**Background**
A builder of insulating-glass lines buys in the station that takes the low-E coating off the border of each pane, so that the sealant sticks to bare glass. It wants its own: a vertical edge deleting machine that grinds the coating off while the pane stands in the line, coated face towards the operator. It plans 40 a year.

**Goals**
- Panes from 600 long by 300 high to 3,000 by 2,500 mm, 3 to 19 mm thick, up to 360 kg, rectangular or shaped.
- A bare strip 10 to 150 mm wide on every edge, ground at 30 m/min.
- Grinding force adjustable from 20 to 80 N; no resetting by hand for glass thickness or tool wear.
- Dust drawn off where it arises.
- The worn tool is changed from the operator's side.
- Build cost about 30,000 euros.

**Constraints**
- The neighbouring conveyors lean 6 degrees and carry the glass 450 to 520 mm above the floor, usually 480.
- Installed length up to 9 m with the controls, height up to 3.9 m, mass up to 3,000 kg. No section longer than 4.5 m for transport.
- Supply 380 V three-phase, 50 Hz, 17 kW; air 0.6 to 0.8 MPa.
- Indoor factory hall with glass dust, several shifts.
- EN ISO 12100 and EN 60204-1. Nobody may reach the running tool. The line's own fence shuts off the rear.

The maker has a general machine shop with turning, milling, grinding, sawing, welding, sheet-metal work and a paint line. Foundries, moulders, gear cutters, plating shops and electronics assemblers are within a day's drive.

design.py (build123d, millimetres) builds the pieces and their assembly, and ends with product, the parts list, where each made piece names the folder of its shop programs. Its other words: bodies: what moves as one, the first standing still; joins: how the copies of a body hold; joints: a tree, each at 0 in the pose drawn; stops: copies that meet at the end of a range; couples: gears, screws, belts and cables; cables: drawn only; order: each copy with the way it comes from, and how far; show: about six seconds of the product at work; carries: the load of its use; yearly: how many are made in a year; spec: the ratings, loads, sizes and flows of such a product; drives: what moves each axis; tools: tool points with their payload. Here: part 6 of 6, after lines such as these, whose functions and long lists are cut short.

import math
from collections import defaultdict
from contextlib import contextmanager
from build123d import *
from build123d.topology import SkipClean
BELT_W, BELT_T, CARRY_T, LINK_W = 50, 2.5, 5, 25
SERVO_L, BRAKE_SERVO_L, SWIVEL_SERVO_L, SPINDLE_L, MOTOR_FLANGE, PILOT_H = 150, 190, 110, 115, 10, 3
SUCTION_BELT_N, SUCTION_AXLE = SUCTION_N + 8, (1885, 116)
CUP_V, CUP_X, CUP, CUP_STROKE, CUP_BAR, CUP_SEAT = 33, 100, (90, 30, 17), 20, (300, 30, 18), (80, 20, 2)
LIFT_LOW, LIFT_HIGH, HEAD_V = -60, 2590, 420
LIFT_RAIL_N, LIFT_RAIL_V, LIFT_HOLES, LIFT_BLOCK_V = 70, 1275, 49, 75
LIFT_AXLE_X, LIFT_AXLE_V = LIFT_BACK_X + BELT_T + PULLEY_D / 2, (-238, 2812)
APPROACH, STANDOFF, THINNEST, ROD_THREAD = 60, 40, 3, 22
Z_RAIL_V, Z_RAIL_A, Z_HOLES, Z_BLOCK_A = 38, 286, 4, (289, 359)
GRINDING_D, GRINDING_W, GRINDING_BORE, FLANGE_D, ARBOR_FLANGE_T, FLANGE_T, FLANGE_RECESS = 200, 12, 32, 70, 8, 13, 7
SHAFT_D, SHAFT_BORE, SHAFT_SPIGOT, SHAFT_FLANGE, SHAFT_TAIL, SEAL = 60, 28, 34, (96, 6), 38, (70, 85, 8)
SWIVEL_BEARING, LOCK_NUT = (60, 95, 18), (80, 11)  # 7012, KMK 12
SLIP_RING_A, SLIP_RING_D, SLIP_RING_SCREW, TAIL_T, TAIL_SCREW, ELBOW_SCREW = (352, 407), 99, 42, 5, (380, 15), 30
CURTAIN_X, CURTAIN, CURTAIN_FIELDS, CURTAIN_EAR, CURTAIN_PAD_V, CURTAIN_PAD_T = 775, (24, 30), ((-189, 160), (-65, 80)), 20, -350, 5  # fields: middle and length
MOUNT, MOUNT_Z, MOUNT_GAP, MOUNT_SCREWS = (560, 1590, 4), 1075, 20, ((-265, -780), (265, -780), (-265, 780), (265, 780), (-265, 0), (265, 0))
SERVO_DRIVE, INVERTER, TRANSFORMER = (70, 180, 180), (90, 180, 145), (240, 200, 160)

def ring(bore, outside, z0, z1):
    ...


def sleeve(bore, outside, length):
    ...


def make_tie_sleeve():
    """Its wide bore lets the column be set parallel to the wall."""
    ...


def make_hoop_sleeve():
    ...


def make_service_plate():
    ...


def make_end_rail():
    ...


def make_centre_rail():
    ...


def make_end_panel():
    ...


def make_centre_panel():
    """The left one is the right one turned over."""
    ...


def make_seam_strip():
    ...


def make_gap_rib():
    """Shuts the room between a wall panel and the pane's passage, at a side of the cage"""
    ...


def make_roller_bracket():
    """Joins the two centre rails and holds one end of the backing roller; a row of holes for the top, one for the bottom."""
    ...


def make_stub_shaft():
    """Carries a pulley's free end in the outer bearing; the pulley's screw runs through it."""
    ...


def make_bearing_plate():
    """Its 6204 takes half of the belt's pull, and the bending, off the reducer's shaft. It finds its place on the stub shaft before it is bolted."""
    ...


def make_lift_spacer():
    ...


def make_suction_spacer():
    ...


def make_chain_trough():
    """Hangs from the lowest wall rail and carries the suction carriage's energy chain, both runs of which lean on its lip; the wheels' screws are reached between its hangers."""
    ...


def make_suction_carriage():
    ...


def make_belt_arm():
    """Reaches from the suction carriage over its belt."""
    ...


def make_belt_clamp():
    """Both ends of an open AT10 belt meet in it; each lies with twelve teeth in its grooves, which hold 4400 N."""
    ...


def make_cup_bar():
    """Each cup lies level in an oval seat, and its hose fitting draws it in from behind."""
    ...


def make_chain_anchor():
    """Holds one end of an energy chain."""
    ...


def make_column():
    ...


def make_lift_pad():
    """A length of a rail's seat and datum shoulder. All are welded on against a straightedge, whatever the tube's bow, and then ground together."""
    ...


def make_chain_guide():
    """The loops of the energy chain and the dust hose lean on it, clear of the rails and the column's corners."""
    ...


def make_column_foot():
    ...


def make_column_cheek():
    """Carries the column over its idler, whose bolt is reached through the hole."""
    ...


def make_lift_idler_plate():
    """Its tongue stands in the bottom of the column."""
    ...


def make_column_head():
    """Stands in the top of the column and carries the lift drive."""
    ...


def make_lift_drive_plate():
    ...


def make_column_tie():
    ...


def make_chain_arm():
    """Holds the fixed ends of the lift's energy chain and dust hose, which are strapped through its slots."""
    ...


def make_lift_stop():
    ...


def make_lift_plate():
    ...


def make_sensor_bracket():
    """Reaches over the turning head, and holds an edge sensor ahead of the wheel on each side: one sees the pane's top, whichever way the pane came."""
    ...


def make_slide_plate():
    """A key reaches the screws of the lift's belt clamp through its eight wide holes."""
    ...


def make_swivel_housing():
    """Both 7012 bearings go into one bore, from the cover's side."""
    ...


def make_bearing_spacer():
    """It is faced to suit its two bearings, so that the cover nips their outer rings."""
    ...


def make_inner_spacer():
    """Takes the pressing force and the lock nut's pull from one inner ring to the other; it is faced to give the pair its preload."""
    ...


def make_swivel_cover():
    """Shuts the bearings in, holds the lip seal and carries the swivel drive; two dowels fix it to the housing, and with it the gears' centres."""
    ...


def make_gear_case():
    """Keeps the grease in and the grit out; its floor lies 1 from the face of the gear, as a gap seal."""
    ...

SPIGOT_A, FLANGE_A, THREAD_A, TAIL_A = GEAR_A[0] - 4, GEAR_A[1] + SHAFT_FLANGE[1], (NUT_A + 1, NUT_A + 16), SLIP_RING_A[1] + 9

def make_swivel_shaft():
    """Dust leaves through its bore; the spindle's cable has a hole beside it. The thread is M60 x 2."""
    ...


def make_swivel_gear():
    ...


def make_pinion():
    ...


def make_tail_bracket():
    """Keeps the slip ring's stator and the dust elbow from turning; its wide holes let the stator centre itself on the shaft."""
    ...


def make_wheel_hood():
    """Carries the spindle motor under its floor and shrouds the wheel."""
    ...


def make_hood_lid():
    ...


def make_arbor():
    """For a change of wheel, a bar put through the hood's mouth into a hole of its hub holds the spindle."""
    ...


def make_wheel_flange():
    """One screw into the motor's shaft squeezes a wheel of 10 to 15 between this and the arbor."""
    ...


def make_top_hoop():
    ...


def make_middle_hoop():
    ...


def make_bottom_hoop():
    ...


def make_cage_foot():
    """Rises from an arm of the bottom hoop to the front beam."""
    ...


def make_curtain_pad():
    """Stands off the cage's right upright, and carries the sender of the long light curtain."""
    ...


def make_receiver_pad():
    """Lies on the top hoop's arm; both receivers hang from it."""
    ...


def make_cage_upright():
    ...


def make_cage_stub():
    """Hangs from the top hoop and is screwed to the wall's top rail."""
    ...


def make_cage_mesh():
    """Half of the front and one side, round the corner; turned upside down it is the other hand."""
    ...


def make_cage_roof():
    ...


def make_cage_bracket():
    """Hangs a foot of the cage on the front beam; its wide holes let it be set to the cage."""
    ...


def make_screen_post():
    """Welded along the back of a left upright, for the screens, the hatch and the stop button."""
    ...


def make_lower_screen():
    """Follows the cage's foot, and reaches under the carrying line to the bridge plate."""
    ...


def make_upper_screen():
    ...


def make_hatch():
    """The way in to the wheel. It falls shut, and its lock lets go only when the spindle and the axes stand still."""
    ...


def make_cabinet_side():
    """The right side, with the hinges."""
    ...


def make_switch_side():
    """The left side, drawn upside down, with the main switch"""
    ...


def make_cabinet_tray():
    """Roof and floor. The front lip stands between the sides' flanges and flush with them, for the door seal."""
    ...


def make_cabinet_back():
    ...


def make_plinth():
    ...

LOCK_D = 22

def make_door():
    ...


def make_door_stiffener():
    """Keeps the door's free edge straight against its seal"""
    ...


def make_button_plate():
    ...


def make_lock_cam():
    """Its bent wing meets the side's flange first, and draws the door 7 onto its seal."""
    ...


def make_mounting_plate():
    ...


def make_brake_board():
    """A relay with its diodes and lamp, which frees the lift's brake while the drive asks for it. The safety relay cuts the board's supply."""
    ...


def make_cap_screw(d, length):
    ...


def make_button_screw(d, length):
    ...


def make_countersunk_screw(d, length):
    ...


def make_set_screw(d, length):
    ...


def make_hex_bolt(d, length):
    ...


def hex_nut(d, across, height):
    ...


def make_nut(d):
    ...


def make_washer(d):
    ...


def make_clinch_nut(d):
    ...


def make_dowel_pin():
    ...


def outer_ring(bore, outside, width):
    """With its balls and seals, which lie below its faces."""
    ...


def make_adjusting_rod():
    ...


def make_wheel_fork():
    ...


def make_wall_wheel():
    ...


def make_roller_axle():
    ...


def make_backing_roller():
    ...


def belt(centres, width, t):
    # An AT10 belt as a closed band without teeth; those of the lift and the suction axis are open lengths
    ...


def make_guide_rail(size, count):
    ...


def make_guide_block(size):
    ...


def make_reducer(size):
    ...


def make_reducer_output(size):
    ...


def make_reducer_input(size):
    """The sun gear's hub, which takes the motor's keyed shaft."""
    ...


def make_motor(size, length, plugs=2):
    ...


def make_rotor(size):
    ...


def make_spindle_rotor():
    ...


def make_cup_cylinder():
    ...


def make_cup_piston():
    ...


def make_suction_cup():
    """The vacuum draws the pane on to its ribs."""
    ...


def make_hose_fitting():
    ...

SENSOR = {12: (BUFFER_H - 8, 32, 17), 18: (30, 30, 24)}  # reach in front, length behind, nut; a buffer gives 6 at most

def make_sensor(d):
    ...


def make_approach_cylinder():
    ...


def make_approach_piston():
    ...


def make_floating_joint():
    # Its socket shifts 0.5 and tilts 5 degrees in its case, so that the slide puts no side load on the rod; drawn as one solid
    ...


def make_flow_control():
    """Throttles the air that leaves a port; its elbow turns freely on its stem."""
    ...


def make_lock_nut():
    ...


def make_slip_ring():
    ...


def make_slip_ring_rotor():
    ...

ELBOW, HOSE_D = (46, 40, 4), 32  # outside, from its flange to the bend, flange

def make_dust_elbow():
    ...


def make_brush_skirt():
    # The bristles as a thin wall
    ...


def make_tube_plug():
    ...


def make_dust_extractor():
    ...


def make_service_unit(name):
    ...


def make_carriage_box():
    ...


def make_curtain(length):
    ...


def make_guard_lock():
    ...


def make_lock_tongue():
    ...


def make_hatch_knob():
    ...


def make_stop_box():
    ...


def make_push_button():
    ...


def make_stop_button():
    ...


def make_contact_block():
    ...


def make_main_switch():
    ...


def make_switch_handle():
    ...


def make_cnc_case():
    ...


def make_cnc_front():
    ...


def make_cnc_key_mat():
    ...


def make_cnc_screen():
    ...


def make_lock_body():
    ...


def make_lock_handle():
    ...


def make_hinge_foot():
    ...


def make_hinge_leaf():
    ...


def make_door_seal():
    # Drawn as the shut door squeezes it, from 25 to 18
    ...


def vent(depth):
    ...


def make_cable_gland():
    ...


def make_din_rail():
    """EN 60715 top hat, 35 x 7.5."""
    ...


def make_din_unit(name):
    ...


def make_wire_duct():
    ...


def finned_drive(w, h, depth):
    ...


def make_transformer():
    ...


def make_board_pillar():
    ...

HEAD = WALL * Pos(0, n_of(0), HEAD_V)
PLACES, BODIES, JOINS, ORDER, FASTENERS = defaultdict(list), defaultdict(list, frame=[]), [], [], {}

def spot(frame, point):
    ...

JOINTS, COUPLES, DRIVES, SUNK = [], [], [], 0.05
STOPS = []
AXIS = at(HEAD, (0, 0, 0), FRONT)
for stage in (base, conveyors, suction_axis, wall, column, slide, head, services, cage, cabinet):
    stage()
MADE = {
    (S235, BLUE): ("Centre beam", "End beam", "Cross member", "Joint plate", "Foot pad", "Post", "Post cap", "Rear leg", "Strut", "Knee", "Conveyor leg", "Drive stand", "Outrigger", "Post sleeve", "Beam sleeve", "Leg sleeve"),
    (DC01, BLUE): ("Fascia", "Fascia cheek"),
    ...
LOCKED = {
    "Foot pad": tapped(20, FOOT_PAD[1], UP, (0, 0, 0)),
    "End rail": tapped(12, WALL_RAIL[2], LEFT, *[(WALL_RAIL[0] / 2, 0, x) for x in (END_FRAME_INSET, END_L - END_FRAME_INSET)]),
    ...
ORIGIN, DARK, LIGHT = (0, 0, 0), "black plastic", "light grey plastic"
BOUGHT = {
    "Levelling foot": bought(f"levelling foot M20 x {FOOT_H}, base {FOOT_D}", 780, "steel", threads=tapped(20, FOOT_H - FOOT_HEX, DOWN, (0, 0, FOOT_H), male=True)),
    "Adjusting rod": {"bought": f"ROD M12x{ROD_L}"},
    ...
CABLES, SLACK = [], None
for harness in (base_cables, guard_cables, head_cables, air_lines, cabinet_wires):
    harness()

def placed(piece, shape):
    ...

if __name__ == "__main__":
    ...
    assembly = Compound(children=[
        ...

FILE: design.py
        *placed("Suction spacer", make_suction_spacer()),  # Suction spacer
        *placed("Bearing plate", make_bearing_plate()),  # Bearing plate
        *placed("Stub shaft", make_stub_shaft()),  # Stub shaft
        *placed("Suction belt", belt(2 * SUCTION_AXLE[0], BELT_W, BELT_T)),  # Suction belt
        *placed("Belt clamp", make_belt_clamp()),  # Belt clamp
        *placed("Suction carriage", make_suction_carriage()),  # Suction carriage
        *placed("Cup cylinder", make_cup_cylinder()),  # Cup cylinder
        *placed("Cup piston", make_cup_piston()),  # Cup piston
        *placed("Chain anchor", make_chain_anchor()),  # Chain anchor
        *placed("Belt arm", make_belt_arm()),  # Belt arm
        *placed("Cup bar", make_cup_bar()),  # Cup bar

        *placed("Suction cup", make_suction_cup()),  # Suction cup
        *placed("Hose fitting", make_hose_fitting()),  # Hose fitting
        *placed("Adjusting rod", make_adjusting_rod()),  # Adjusting rod
        *placed("End rail", make_end_rail()),  # End rail
        *placed("End panel", make_end_panel()),  # End panel
        *placed("Centre panel", make_centre_panel()),  # Centre panel
        *placed("Wheel fork", make_wheel_fork()),  # Wheel fork
        *placed("Wall wheel", make_wall_wheel()),  # Wall wheel
        *placed("Centre rail", make_centre_rail()),  # Centre rail
        *placed("Chain trough", make_chain_trough()),  # Chain trough
        *placed("Seam strip", make_seam_strip()),  # Seam strip
        *placed("Photoelectric switch", make_sensor(18)),  # Photoelectric switch
        *placed("Sensor nut", hex_nut(18, SENSOR[18][2], 4)),  # Sensor nut
        *placed("Coating detector", make_sensor(18)),  # Coating detector
        *placed("Gap rib", make_gap_rib()),  # Gap rib
        *placed("Roller bracket", make_roller_bracket()),  # Roller bracket
        *placed("Roller axle", make_roller_axle()),  # Roller axle
        *placed("Backing roller", make_backing_roller()),  # Backing roller
        *placed("Column foot", make_column_foot()),  # Column foot
        *placed("Lift idler plate", make_lift_idler_plate()),  # Lift idler plate
        *placed("Column", make_column()),  # Column
        *placed("Lift pad", make_lift_pad()),  # Lift pad
        *placed("Column cheek", make_column_cheek()),  # Column cheek
        *placed("Column head", make_column_head()),  # Column head
        *placed("Column tie", make_column_tie()),  # Column tie
        *placed("Tie sleeve", make_tie_sleeve()),  # Tie sleeve
        *placed("Lift stop", make_lift_stop()),  # Lift stop
        *placed("Tube plug", make_tube_plug()),  # Tube plug
        *placed("Rail 25", make_guide_rail(25, LIFT_HOLES)),  # Rail 25
        *placed("Block 25", make_guide_block(25)),  # Block 25
        *placed("Lift drive plate", make_lift_drive_plate()),  # Lift drive plate
        *placed("Brake servo", make_motor(80, BRAKE_SERVO_L)),  # Brake servo
        *placed("Brake servo rotor", make_rotor(80)),  # Brake servo rotor
        *placed("Lift spacer", make_lift_spacer()),  # Lift spacer
        *placed("Lift belt", belt(LIFT_AXLE_V[1] - LIFT_AXLE_V[0], BELT_W, BELT_T)),  # Lift belt
        *placed("Chain arm", make_chain_arm()),  # Chain arm
        *placed("Chain guide", make_chain_guide()),  # Chain guide
        *placed("Lift plate", make_lift_plate()),  # Lift plate
        *placed("Rail 15", make_guide_rail(15, Z_HOLES)),  # Rail 15
        *placed("Block 15", make_guide_block(15)),  # Block 15
        *placed("Slide plate", make_slide_plate()),  # Slide plate
        *placed("Approach cylinder", make_approach_cylinder()),  # Approach cylinder
        *placed("Approach piston", make_approach_piston()),  # Approach piston
        *placed("Floating joint", make_floating_joint()),  # Floating joint
        *placed("Flow control", make_flow_control()),  # Flow control
        *placed("Carriage box", make_carriage_box()),  # Carriage box
        *placed("Sensor bracket", make_sensor_bracket()),  # Sensor bracket
        *placed("Edge sensor", make_sensor(18)),  # Edge sensor
        *placed("Swivel housing", make_swivel_housing()),  # Swivel housing
        *placed("Bearing 7012 inner", ring(SWIVEL_BEARING[0], 73, 0, SWIVEL_BEARING[2])),  # Bearing 7012 inner
        *placed("Bearing 7012 outer", outer_ring(73.1, *SWIVEL_BEARING[1:])),  # Bearing 7012 outer
        *placed("Bearing spacer", make_bearing_spacer()),  # Bearing spacer
        *placed("Inner spacer", make_inner_spacer()),  # Inner spacer
        *placed("Dowel pin", make_dowel_pin()),  # Dowel pin
        *placed("Swivel cover", make_swivel_cover()),  # Swivel cover
        *placed("Home switch", make_sensor(12)),  # Home switch
        *placed("Lip seal", ring(*SEAL[:2], 0, SEAL[2])),  # Lip seal
        *placed("Swivel shaft", make_swivel_shaft()),  # Swivel shaft
        *placed("Swivel gear", make_swivel_gear()),  # Swivel gear
        *placed("Gear case", make_gear_case()),  # Gear case
        *placed("Wheel hood", make_wheel_hood()),  # Wheel hood
        *placed("Lock nut", make_lock_nut()),  # Lock nut
        *placed("Reducer 60", make_reducer(60)),  # Reducer 60
        *placed("Reducer 60 output", make_reducer_output(60)),  # Reducer 60 output
        *placed("Reducer 60 input", make_reducer_input(60)),  # Reducer 60 input
        *placed("Swivel servo", make_motor(60, SWIVEL_SERVO_L)),  # Swivel servo
        *placed("Swivel servo rotor", make_rotor(60)),  # Swivel servo rotor
        *placed("Pinion", make_pinion()),  # Pinion
        *placed("Spindle motor", make_motor(80, SPINDLE_L, 1)),  # Spindle motor
        *placed("Spindle motor rotor", make_spindle_rotor()),  # Spindle motor rotor
        *placed("Arbor", make_arbor()),  # Arbor
        *placed("Grinding wheel", ring(GRINDING_BORE, GRINDING_D, -GRINDING_W / 2, GRINDING_W / 2)),  # Grinding wheel
        *placed("Wheel flange", make_wheel_flange()),  # Wheel flange
        *placed("Hood lid", make_hood_lid()),  # Hood lid
        *placed("Brush skirt", make_brush_skirt()),  # Brush skirt
        *placed("Slip ring", make_slip_ring()),  # Slip ring
        *placed("Slip ring rotor", make_slip_ring_rotor()),  # Slip ring rotor
        *placed("Tail bracket", make_tail_bracket()),  # Tail bracket
        *placed("Dust elbow", make_dust_elbow()),  # Dust elbow
        *placed("Dust extractor", make_dust_extractor()),  # Dust extractor
        *placed("Service plate", make_service_plate()),  # Service plate
        *placed("Junction box", make_service_unit("Junction box")),  # Junction box
        *placed("Air service unit", make_service_unit("Air service unit")),  # Air service unit
        *placed("Valve island", make_service_unit("Valve island")),  # Valve island
        *placed("Pressure regulator", make_service_unit("Pressure regulator")),  # Pressure regulator
        *placed("Vacuum ejector", make_service_unit("Vacuum ejector")),  # Vacuum ejector
        *placed("Return regulator", make_service_unit("Return regulator")),  # Return regulator
        *placed("Stop box", make_stop_box()),  # Stop box
        *placed("Stop button", make_stop_button()),  # Stop button
        *placed("Cage bracket", make_cage_bracket()),  # Cage bracket
        *placed("Bottom hoop", make_bottom_hoop()),  # Bottom hoop
        *placed("Middle hoop", make_middle_hoop()),  # Middle hoop
        *placed("Top hoop", make_top_hoop()),  # Top hoop
        *placed("Cage foot", make_cage_foot()),  # Cage foot
        *placed("Cage upright", make_cage_upright()),  # Cage upright
        *placed("Cage mesh", make_cage_mesh()),  # Cage mesh
        *placed("Cage stub", make_cage_stub()),  # Cage stub
        *placed("Cage roof", make_cage_roof()),  # Cage roof
        *placed("Hoop sleeve", make_hoop_sleeve()),  # Hoop sleeve
        *placed("Curtain pad", make_curtain_pad()),  # Curtain pad
        *placed("Receiver pad", make_receiver_pad()),  # Receiver pad
        *placed("Screen post", make_screen_post()),  # Screen post
        *placed("Lower screen", make_lower_screen()),  # Lower screen
        *placed("Upper screen", make_upper_screen()),  # Upper screen
        *placed("Guard lock", make_guard_lock()),  # Guard lock
        *placed("Hatch", make_hatch()),  # Hatch
        *placed("Lock tongue", make_lock_tongue()),  # Lock tongue
        *placed("Hatch knob", make_hatch_knob()),  # Hatch knob
        *placed("Long curtain sender", make_curtain(CURTAIN_FIELDS[0][1])),  # Long curtain sender
        *placed("Long curtain receiver", make_curtain(CURTAIN_FIELDS[0][1])),  # Long curtain receiver
        *placed("Short curtain sender", make_curtain(CURTAIN_FIELDS[1][1])),  # Short curtain sender
        *placed("Short curtain receiver", make_curtain(CURTAIN_FIELDS[1][1])),  # Short curtain receiver
        *placed("Cabinet back", make_cabinet_back()),  # Cabinet back
        *placed("Cabinet tray", make_cabinet_tray()),  # Cabinet tray
        *placed("Cabinet side", make_cabinet_side()),  # Cabinet side
        *placed("Switch side", make_switch_side()),  # Switch side
        *placed("Plinth spacer", sleeve(4.3, 10, 14)),  # Plinth spacer
        *placed("Plinth", make_plinth()),  # Plinth
        *placed("Exhaust filter", vent(10)),  # Exhaust filter
        *placed("Filter fan", vent(18)),  # Filter fan
        *placed("Cable gland", make_cable_gland()),  # Cable gland
        *placed("Gland nut", hex_nut(25, 32, 4)),  # Gland nut
        *placed("Switch handle", make_switch_handle()),  # Switch handle
        *placed("Main switch", make_main_switch()),  # Main switch
        *placed("Plate spacer", sleeve(6.4, 14, MOUNT_GAP)),  # Plate spacer
        *placed("Mounting plate", make_mounting_plate()),  # Mounting plate
        *placed("Wire duct", make_wire_duct()),  # Wire duct
        *placed("DIN rail", make_din_rail()),  # DIN rail
        *placed("Breaker", make_din_unit("Breaker")),  # Breaker
        *placed("Contactor", make_din_unit("Contactor")),  # Contactor
        *placed("Power supply", make_din_unit("Power supply")),  # Power supply
        *placed("Motion controller", make_din_unit("Motion controller")),  # Motion controller
        *placed("Input module", make_din_unit("Input module")),  # Input module
        *placed("Safety relay", make_din_unit("Safety relay")),  # Safety relay
        *placed("Terminal strip", make_din_unit("Terminal strip")),  # Terminal strip
        *placed("Servo drive", finned_drive(*SERVO_DRIVE)),  # Servo drive
        *placed("Inverter", finned_drive(*INVERTER)),  # Inverter
        *placed("Transformer", make_transformer()),  # Transformer
        *placed("Board pillar", make_board_pillar()),  # Board pillar
        *placed("Brake board", make_brake_board()),  # Brake board
        *placed("Door", make_door()),  # Door
        *placed("Door stiffener", make_door_stiffener()),  # Door stiffener
        *placed("Door seal", make_door_seal()),  # Door seal
        *placed("CNC case", make_cnc_case()),  # CNC case
        *placed("CNC key mat", make_cnc_key_mat()),  # CNC key mat
        *placed("CNC front", make_cnc_front()),  # CNC front
        *placed("CNC screen", make_cnc_screen()),  # CNC screen
        *placed("Button plate", make_button_plate()),  # Button plate
        *placed("Push button", make_push_button()),  # Push button
        *placed("Contact block", make_contact_block()),  # Contact block
        *placed("Lock body", make_lock_body()),  # Lock body
        *placed("Lock handle", make_lock_handle()),  # Lock handle
        *placed("Lock ring", hex_nut(LOCK_D, 27, 4)),  # Lock ring
        *placed("Lock cam", make_lock_cam()),  # Lock cam
        *placed("Cam washer", sleeve(5.3, 15, 1.2)),  # Cam washer
        *placed("Hinge foot", make_hinge_foot()),  # Hinge foot
        *placed("Hinge leaf", make_hinge_leaf()),  # Hinge leaf
        *placed("Button screw M4x6", make_button_screw(4, 6)),  # Button screw M4x6
        *placed("Button screw M4x8", make_button_screw(4, 8)),  # Button screw M4x8
        *placed("Button screw M4x10", make_button_screw(4, 10)),  # Button screw M4x10
        *placed("Button screw M4x12", make_button_screw(4, 12)),  # Button screw M4x12
        *placed("Button screw M4x16", make_button_screw(4, 16)),  # Button screw M4x16
        *placed("Button screw M4x20", make_button_screw(4, 20)),  # Button screw M4x20
        *placed("Button screw M5x8", make_button_screw(5, 8)),  # Button screw M5x8
        *placed("Button screw M5x10", make_button_screw(5, 10)),  # Button screw M5x10
        *placed("Button screw M5x12", make_button_screw(5, 12)),  # Button screw M5x12
        *placed("Button screw M6x10", make_button_screw(6, 10)),  # Button screw M6x10
        *placed("Button screw M6x16", make_button_screw(6, 16)),  # Button screw M6x16
        *placed("Cap screw M3x6", make_cap_screw(3, 6)),  # Cap screw M3x6
        *placed("Cap screw M4x8", make_cap_screw(4, 8)),  # Cap screw M4x8
        *placed("Cap screw M4x10", make_cap_screw(4, 10)),  # Cap screw M4x10
        *placed("Cap screw M4x12", make_cap_screw(4, 12)),  # Cap screw M4x12
        *placed("Cap screw M4x20", make_cap_screw(4, 20)),  # Cap screw M4x20
        *placed("Cap screw M5x8", make_cap_screw(5, 8)),  # Cap screw M5x8
        *placed("Cap screw M5x10", make_cap_screw(5, 10)),  # Cap screw M5x10
        *placed("Cap screw M5x12", make_cap_screw(5, 12)),  # Cap screw M5x12
        *placed("Cap screw M5x16", make_cap_screw(5, 16)),  # Cap screw M5x16
        *placed("Cap screw M5x18", make_cap_screw(5, 18)),  # Cap screw M5x18
        *placed("Cap screw M5x20", make_cap_screw(5, 20)),  # Cap screw M5x20
        *placed("Cap screw M5x50", make_cap_screw(5, 50)),  # Cap screw M5x50
        *placed("Cap screw M6x10", make_cap_screw(6, 10)),  # Cap screw M6x10
        *placed("Cap screw M6x12", make_cap_screw(6, 12)),  # Cap screw M6x12
        *placed("Cap screw M6x16", make_cap_screw(6, 16)),  # Cap screw M6x16
        *placed("Cap screw M6x20", make_cap_screw(6, 20)),  # Cap screw M6x20
        *placed("Cap screw M6x25", make_cap_screw(6, 25)),  # Cap screw M6x25
        *placed("Cap screw M6x30", make_cap_screw(6, 30)),  # Cap screw M6x30
        *placed("Cap screw M6x35", make_cap_screw(6, 35)),  # Cap screw M6x35
        *placed("Cap screw M6x45", make_cap_screw(6, 45)),  # Cap screw M6x45
        *placed("Cap screw M6x90", make_cap_screw(6, 90)),  # Cap screw M6x90
        *placed("Cap screw M8x16", make_cap_screw(8, 16)),  # Cap screw M8x16
        *placed("Cap screw M8x40", make_cap_screw(8, 40)),  # Cap screw M8x40
        *placed("Cap screw M8x50", make_cap_screw(8, 50)),  # Cap screw M8x50
        *placed("Cap screw M8x60", make_cap_screw(8, 60)),  # Cap screw M8x60
        *placed("Cap screw M10x25", make_cap_screw(10, 25)),  # Cap screw M10x25
        *placed("Cap screw M10x60", make_cap_screw(10, 60)),  # Cap screw M10x60
        *placed("Cap screw M10x110", make_cap_screw(10, 110)),  # Cap screw M10x110
        *placed("Cap screw M10x120", make_cap_screw(10, 120)),  # Cap screw M10x120
        *placed("Cap screw M12x90", make_cap_screw(12, 90)),  # Cap screw M12x90
        *placed("Clinch nut M4", make_clinch_nut(4)),  # Clinch nut M4
        *placed("Clinch nut M6", make_clinch_nut(6)),  # Clinch nut M6
        *placed("Hard clinch nut", make_clinch_nut(6)),  # Hard clinch nut
        *placed("Countersunk screw M5x12", make_countersunk_screw(5, 12)),  # Countersunk screw M5x12
        *placed("Hex bolt M8x35", make_hex_bolt(8, 35)),  # Hex bolt M8x35
        *placed("Hex bolt M12x35", make_hex_bolt(12, 35)),  # Hex bolt M12x35
        *placed("Hex bolt M12x120", make_hex_bolt(12, 120)),  # Hex bolt M12x120
        *placed("Nut M4", make_nut(4)),  # Nut M4
        *placed("Nut M6", make_nut(6)),  # Nut M6
        *placed("Nut M8", make_nut(8)),  # Nut M8
        *placed("Nut M10", make_nut(10)),  # Nut M10
        *placed("Nut M12", make_nut(12)),  # Nut M12
        *placed("Nut M20", make_nut(20)),  # Nut M20
        *placed("Set screw M4x10", make_set_screw(4, 10)),  # Set screw M4x10
        *placed("Washer M6", make_washer(6)),  # Washer M6
        *placed("Washer M8", make_washer(8)),  # Washer M8
        *placed("Washer M10", make_washer(10)),  # Washer M10
    ])

product = {
    "name": "Vertical low-E edge deleting machine",
    "yearly": 40,
    "pieces": {
        **{piece: {"folder": piece.lower().replace(" ", "_"), "material": material, "finish": finish, **({"threads": LOCKED[piece]} if piece in LOCKED else {})} for (material, finish), pieces in MADE.items() for piece in pieces},
        **BOUGHT,
        **{piece: {"bought": name} for piece, name in FASTENERS.items()},
    },
    "bodies": BODIES,
    "joins": JOINS,
    "joints": JOINTS,
    "stops": STOPS,
    "couples": COUPLES,
    "drives": DRIVES,
    "tools": [{"on": "Wheel hood-1", "at": spot(HEAD, ORIGIN), "payload_kg": 8}],
    "cables": CABLES,
    "order": ORDER,
    "carries": [{"on": ["Wear strip-3", "Wear strip-4"], "newtons": 3500}],  # a pane of 2500 x 3000 x 19
    "show": [
        {"move": {"infeed": 720, "conveyor": 720, "lift": 10 - HEAD_V, "swivel": 90}, "seconds": 1},
        {"move": {"cups": CUP_STROKE, "approach": STANDOFF, "spindle": 1080}, "seconds": 0.5},
        {"move": {"lift": 2490 - HEAD_V, "spindle": 5400}, "seconds": 1.5, "steady": True},
        {"move": {"swivel": 0, "spindle": 6120}, "seconds": 0.4},
        {"move": {"suction": 2000, "conveyor": 3600, "infeed": 3600, "outfeed": 2880, "spindle": 9720}, "seconds": 1.3, "steady": True},
        {"move": {"swivel": -90, "spindle": 10440}, "seconds": 0.4},
        {"move": {"lift": 10 - HEAD_V, "spindle": 14760}, "seconds": 1.5, "steady": True},
        {"move": {"swivel": -180, "spindle": 15480}, "seconds": 0.4},
        {"move": {"suction": 0, "conveyor": 720, "infeed": 720, "outfeed": 0, "spindle": 19080}, "seconds": 1.3, "steady": True},
        {"move": {"cups": 0, "approach": 0, "swivel": 0, "lift": 0}, "seconds": 0.7},
    ],
    "spec": {
        "size": [8200, None, 3500],
        "grams": 2600000,
        "volts": 380,
        "watts": 17000,
        "flows": [{"of": "air", "in": spot(AXIS, (0, 0, SPIGOT_A - 10)), "out": spot(AXIS, (30, 0, SLIP_RING_A[1] + TAIL_T + ELBOW[1])), "bore": 25}],  # dust, from the hood to the hose
    },
}
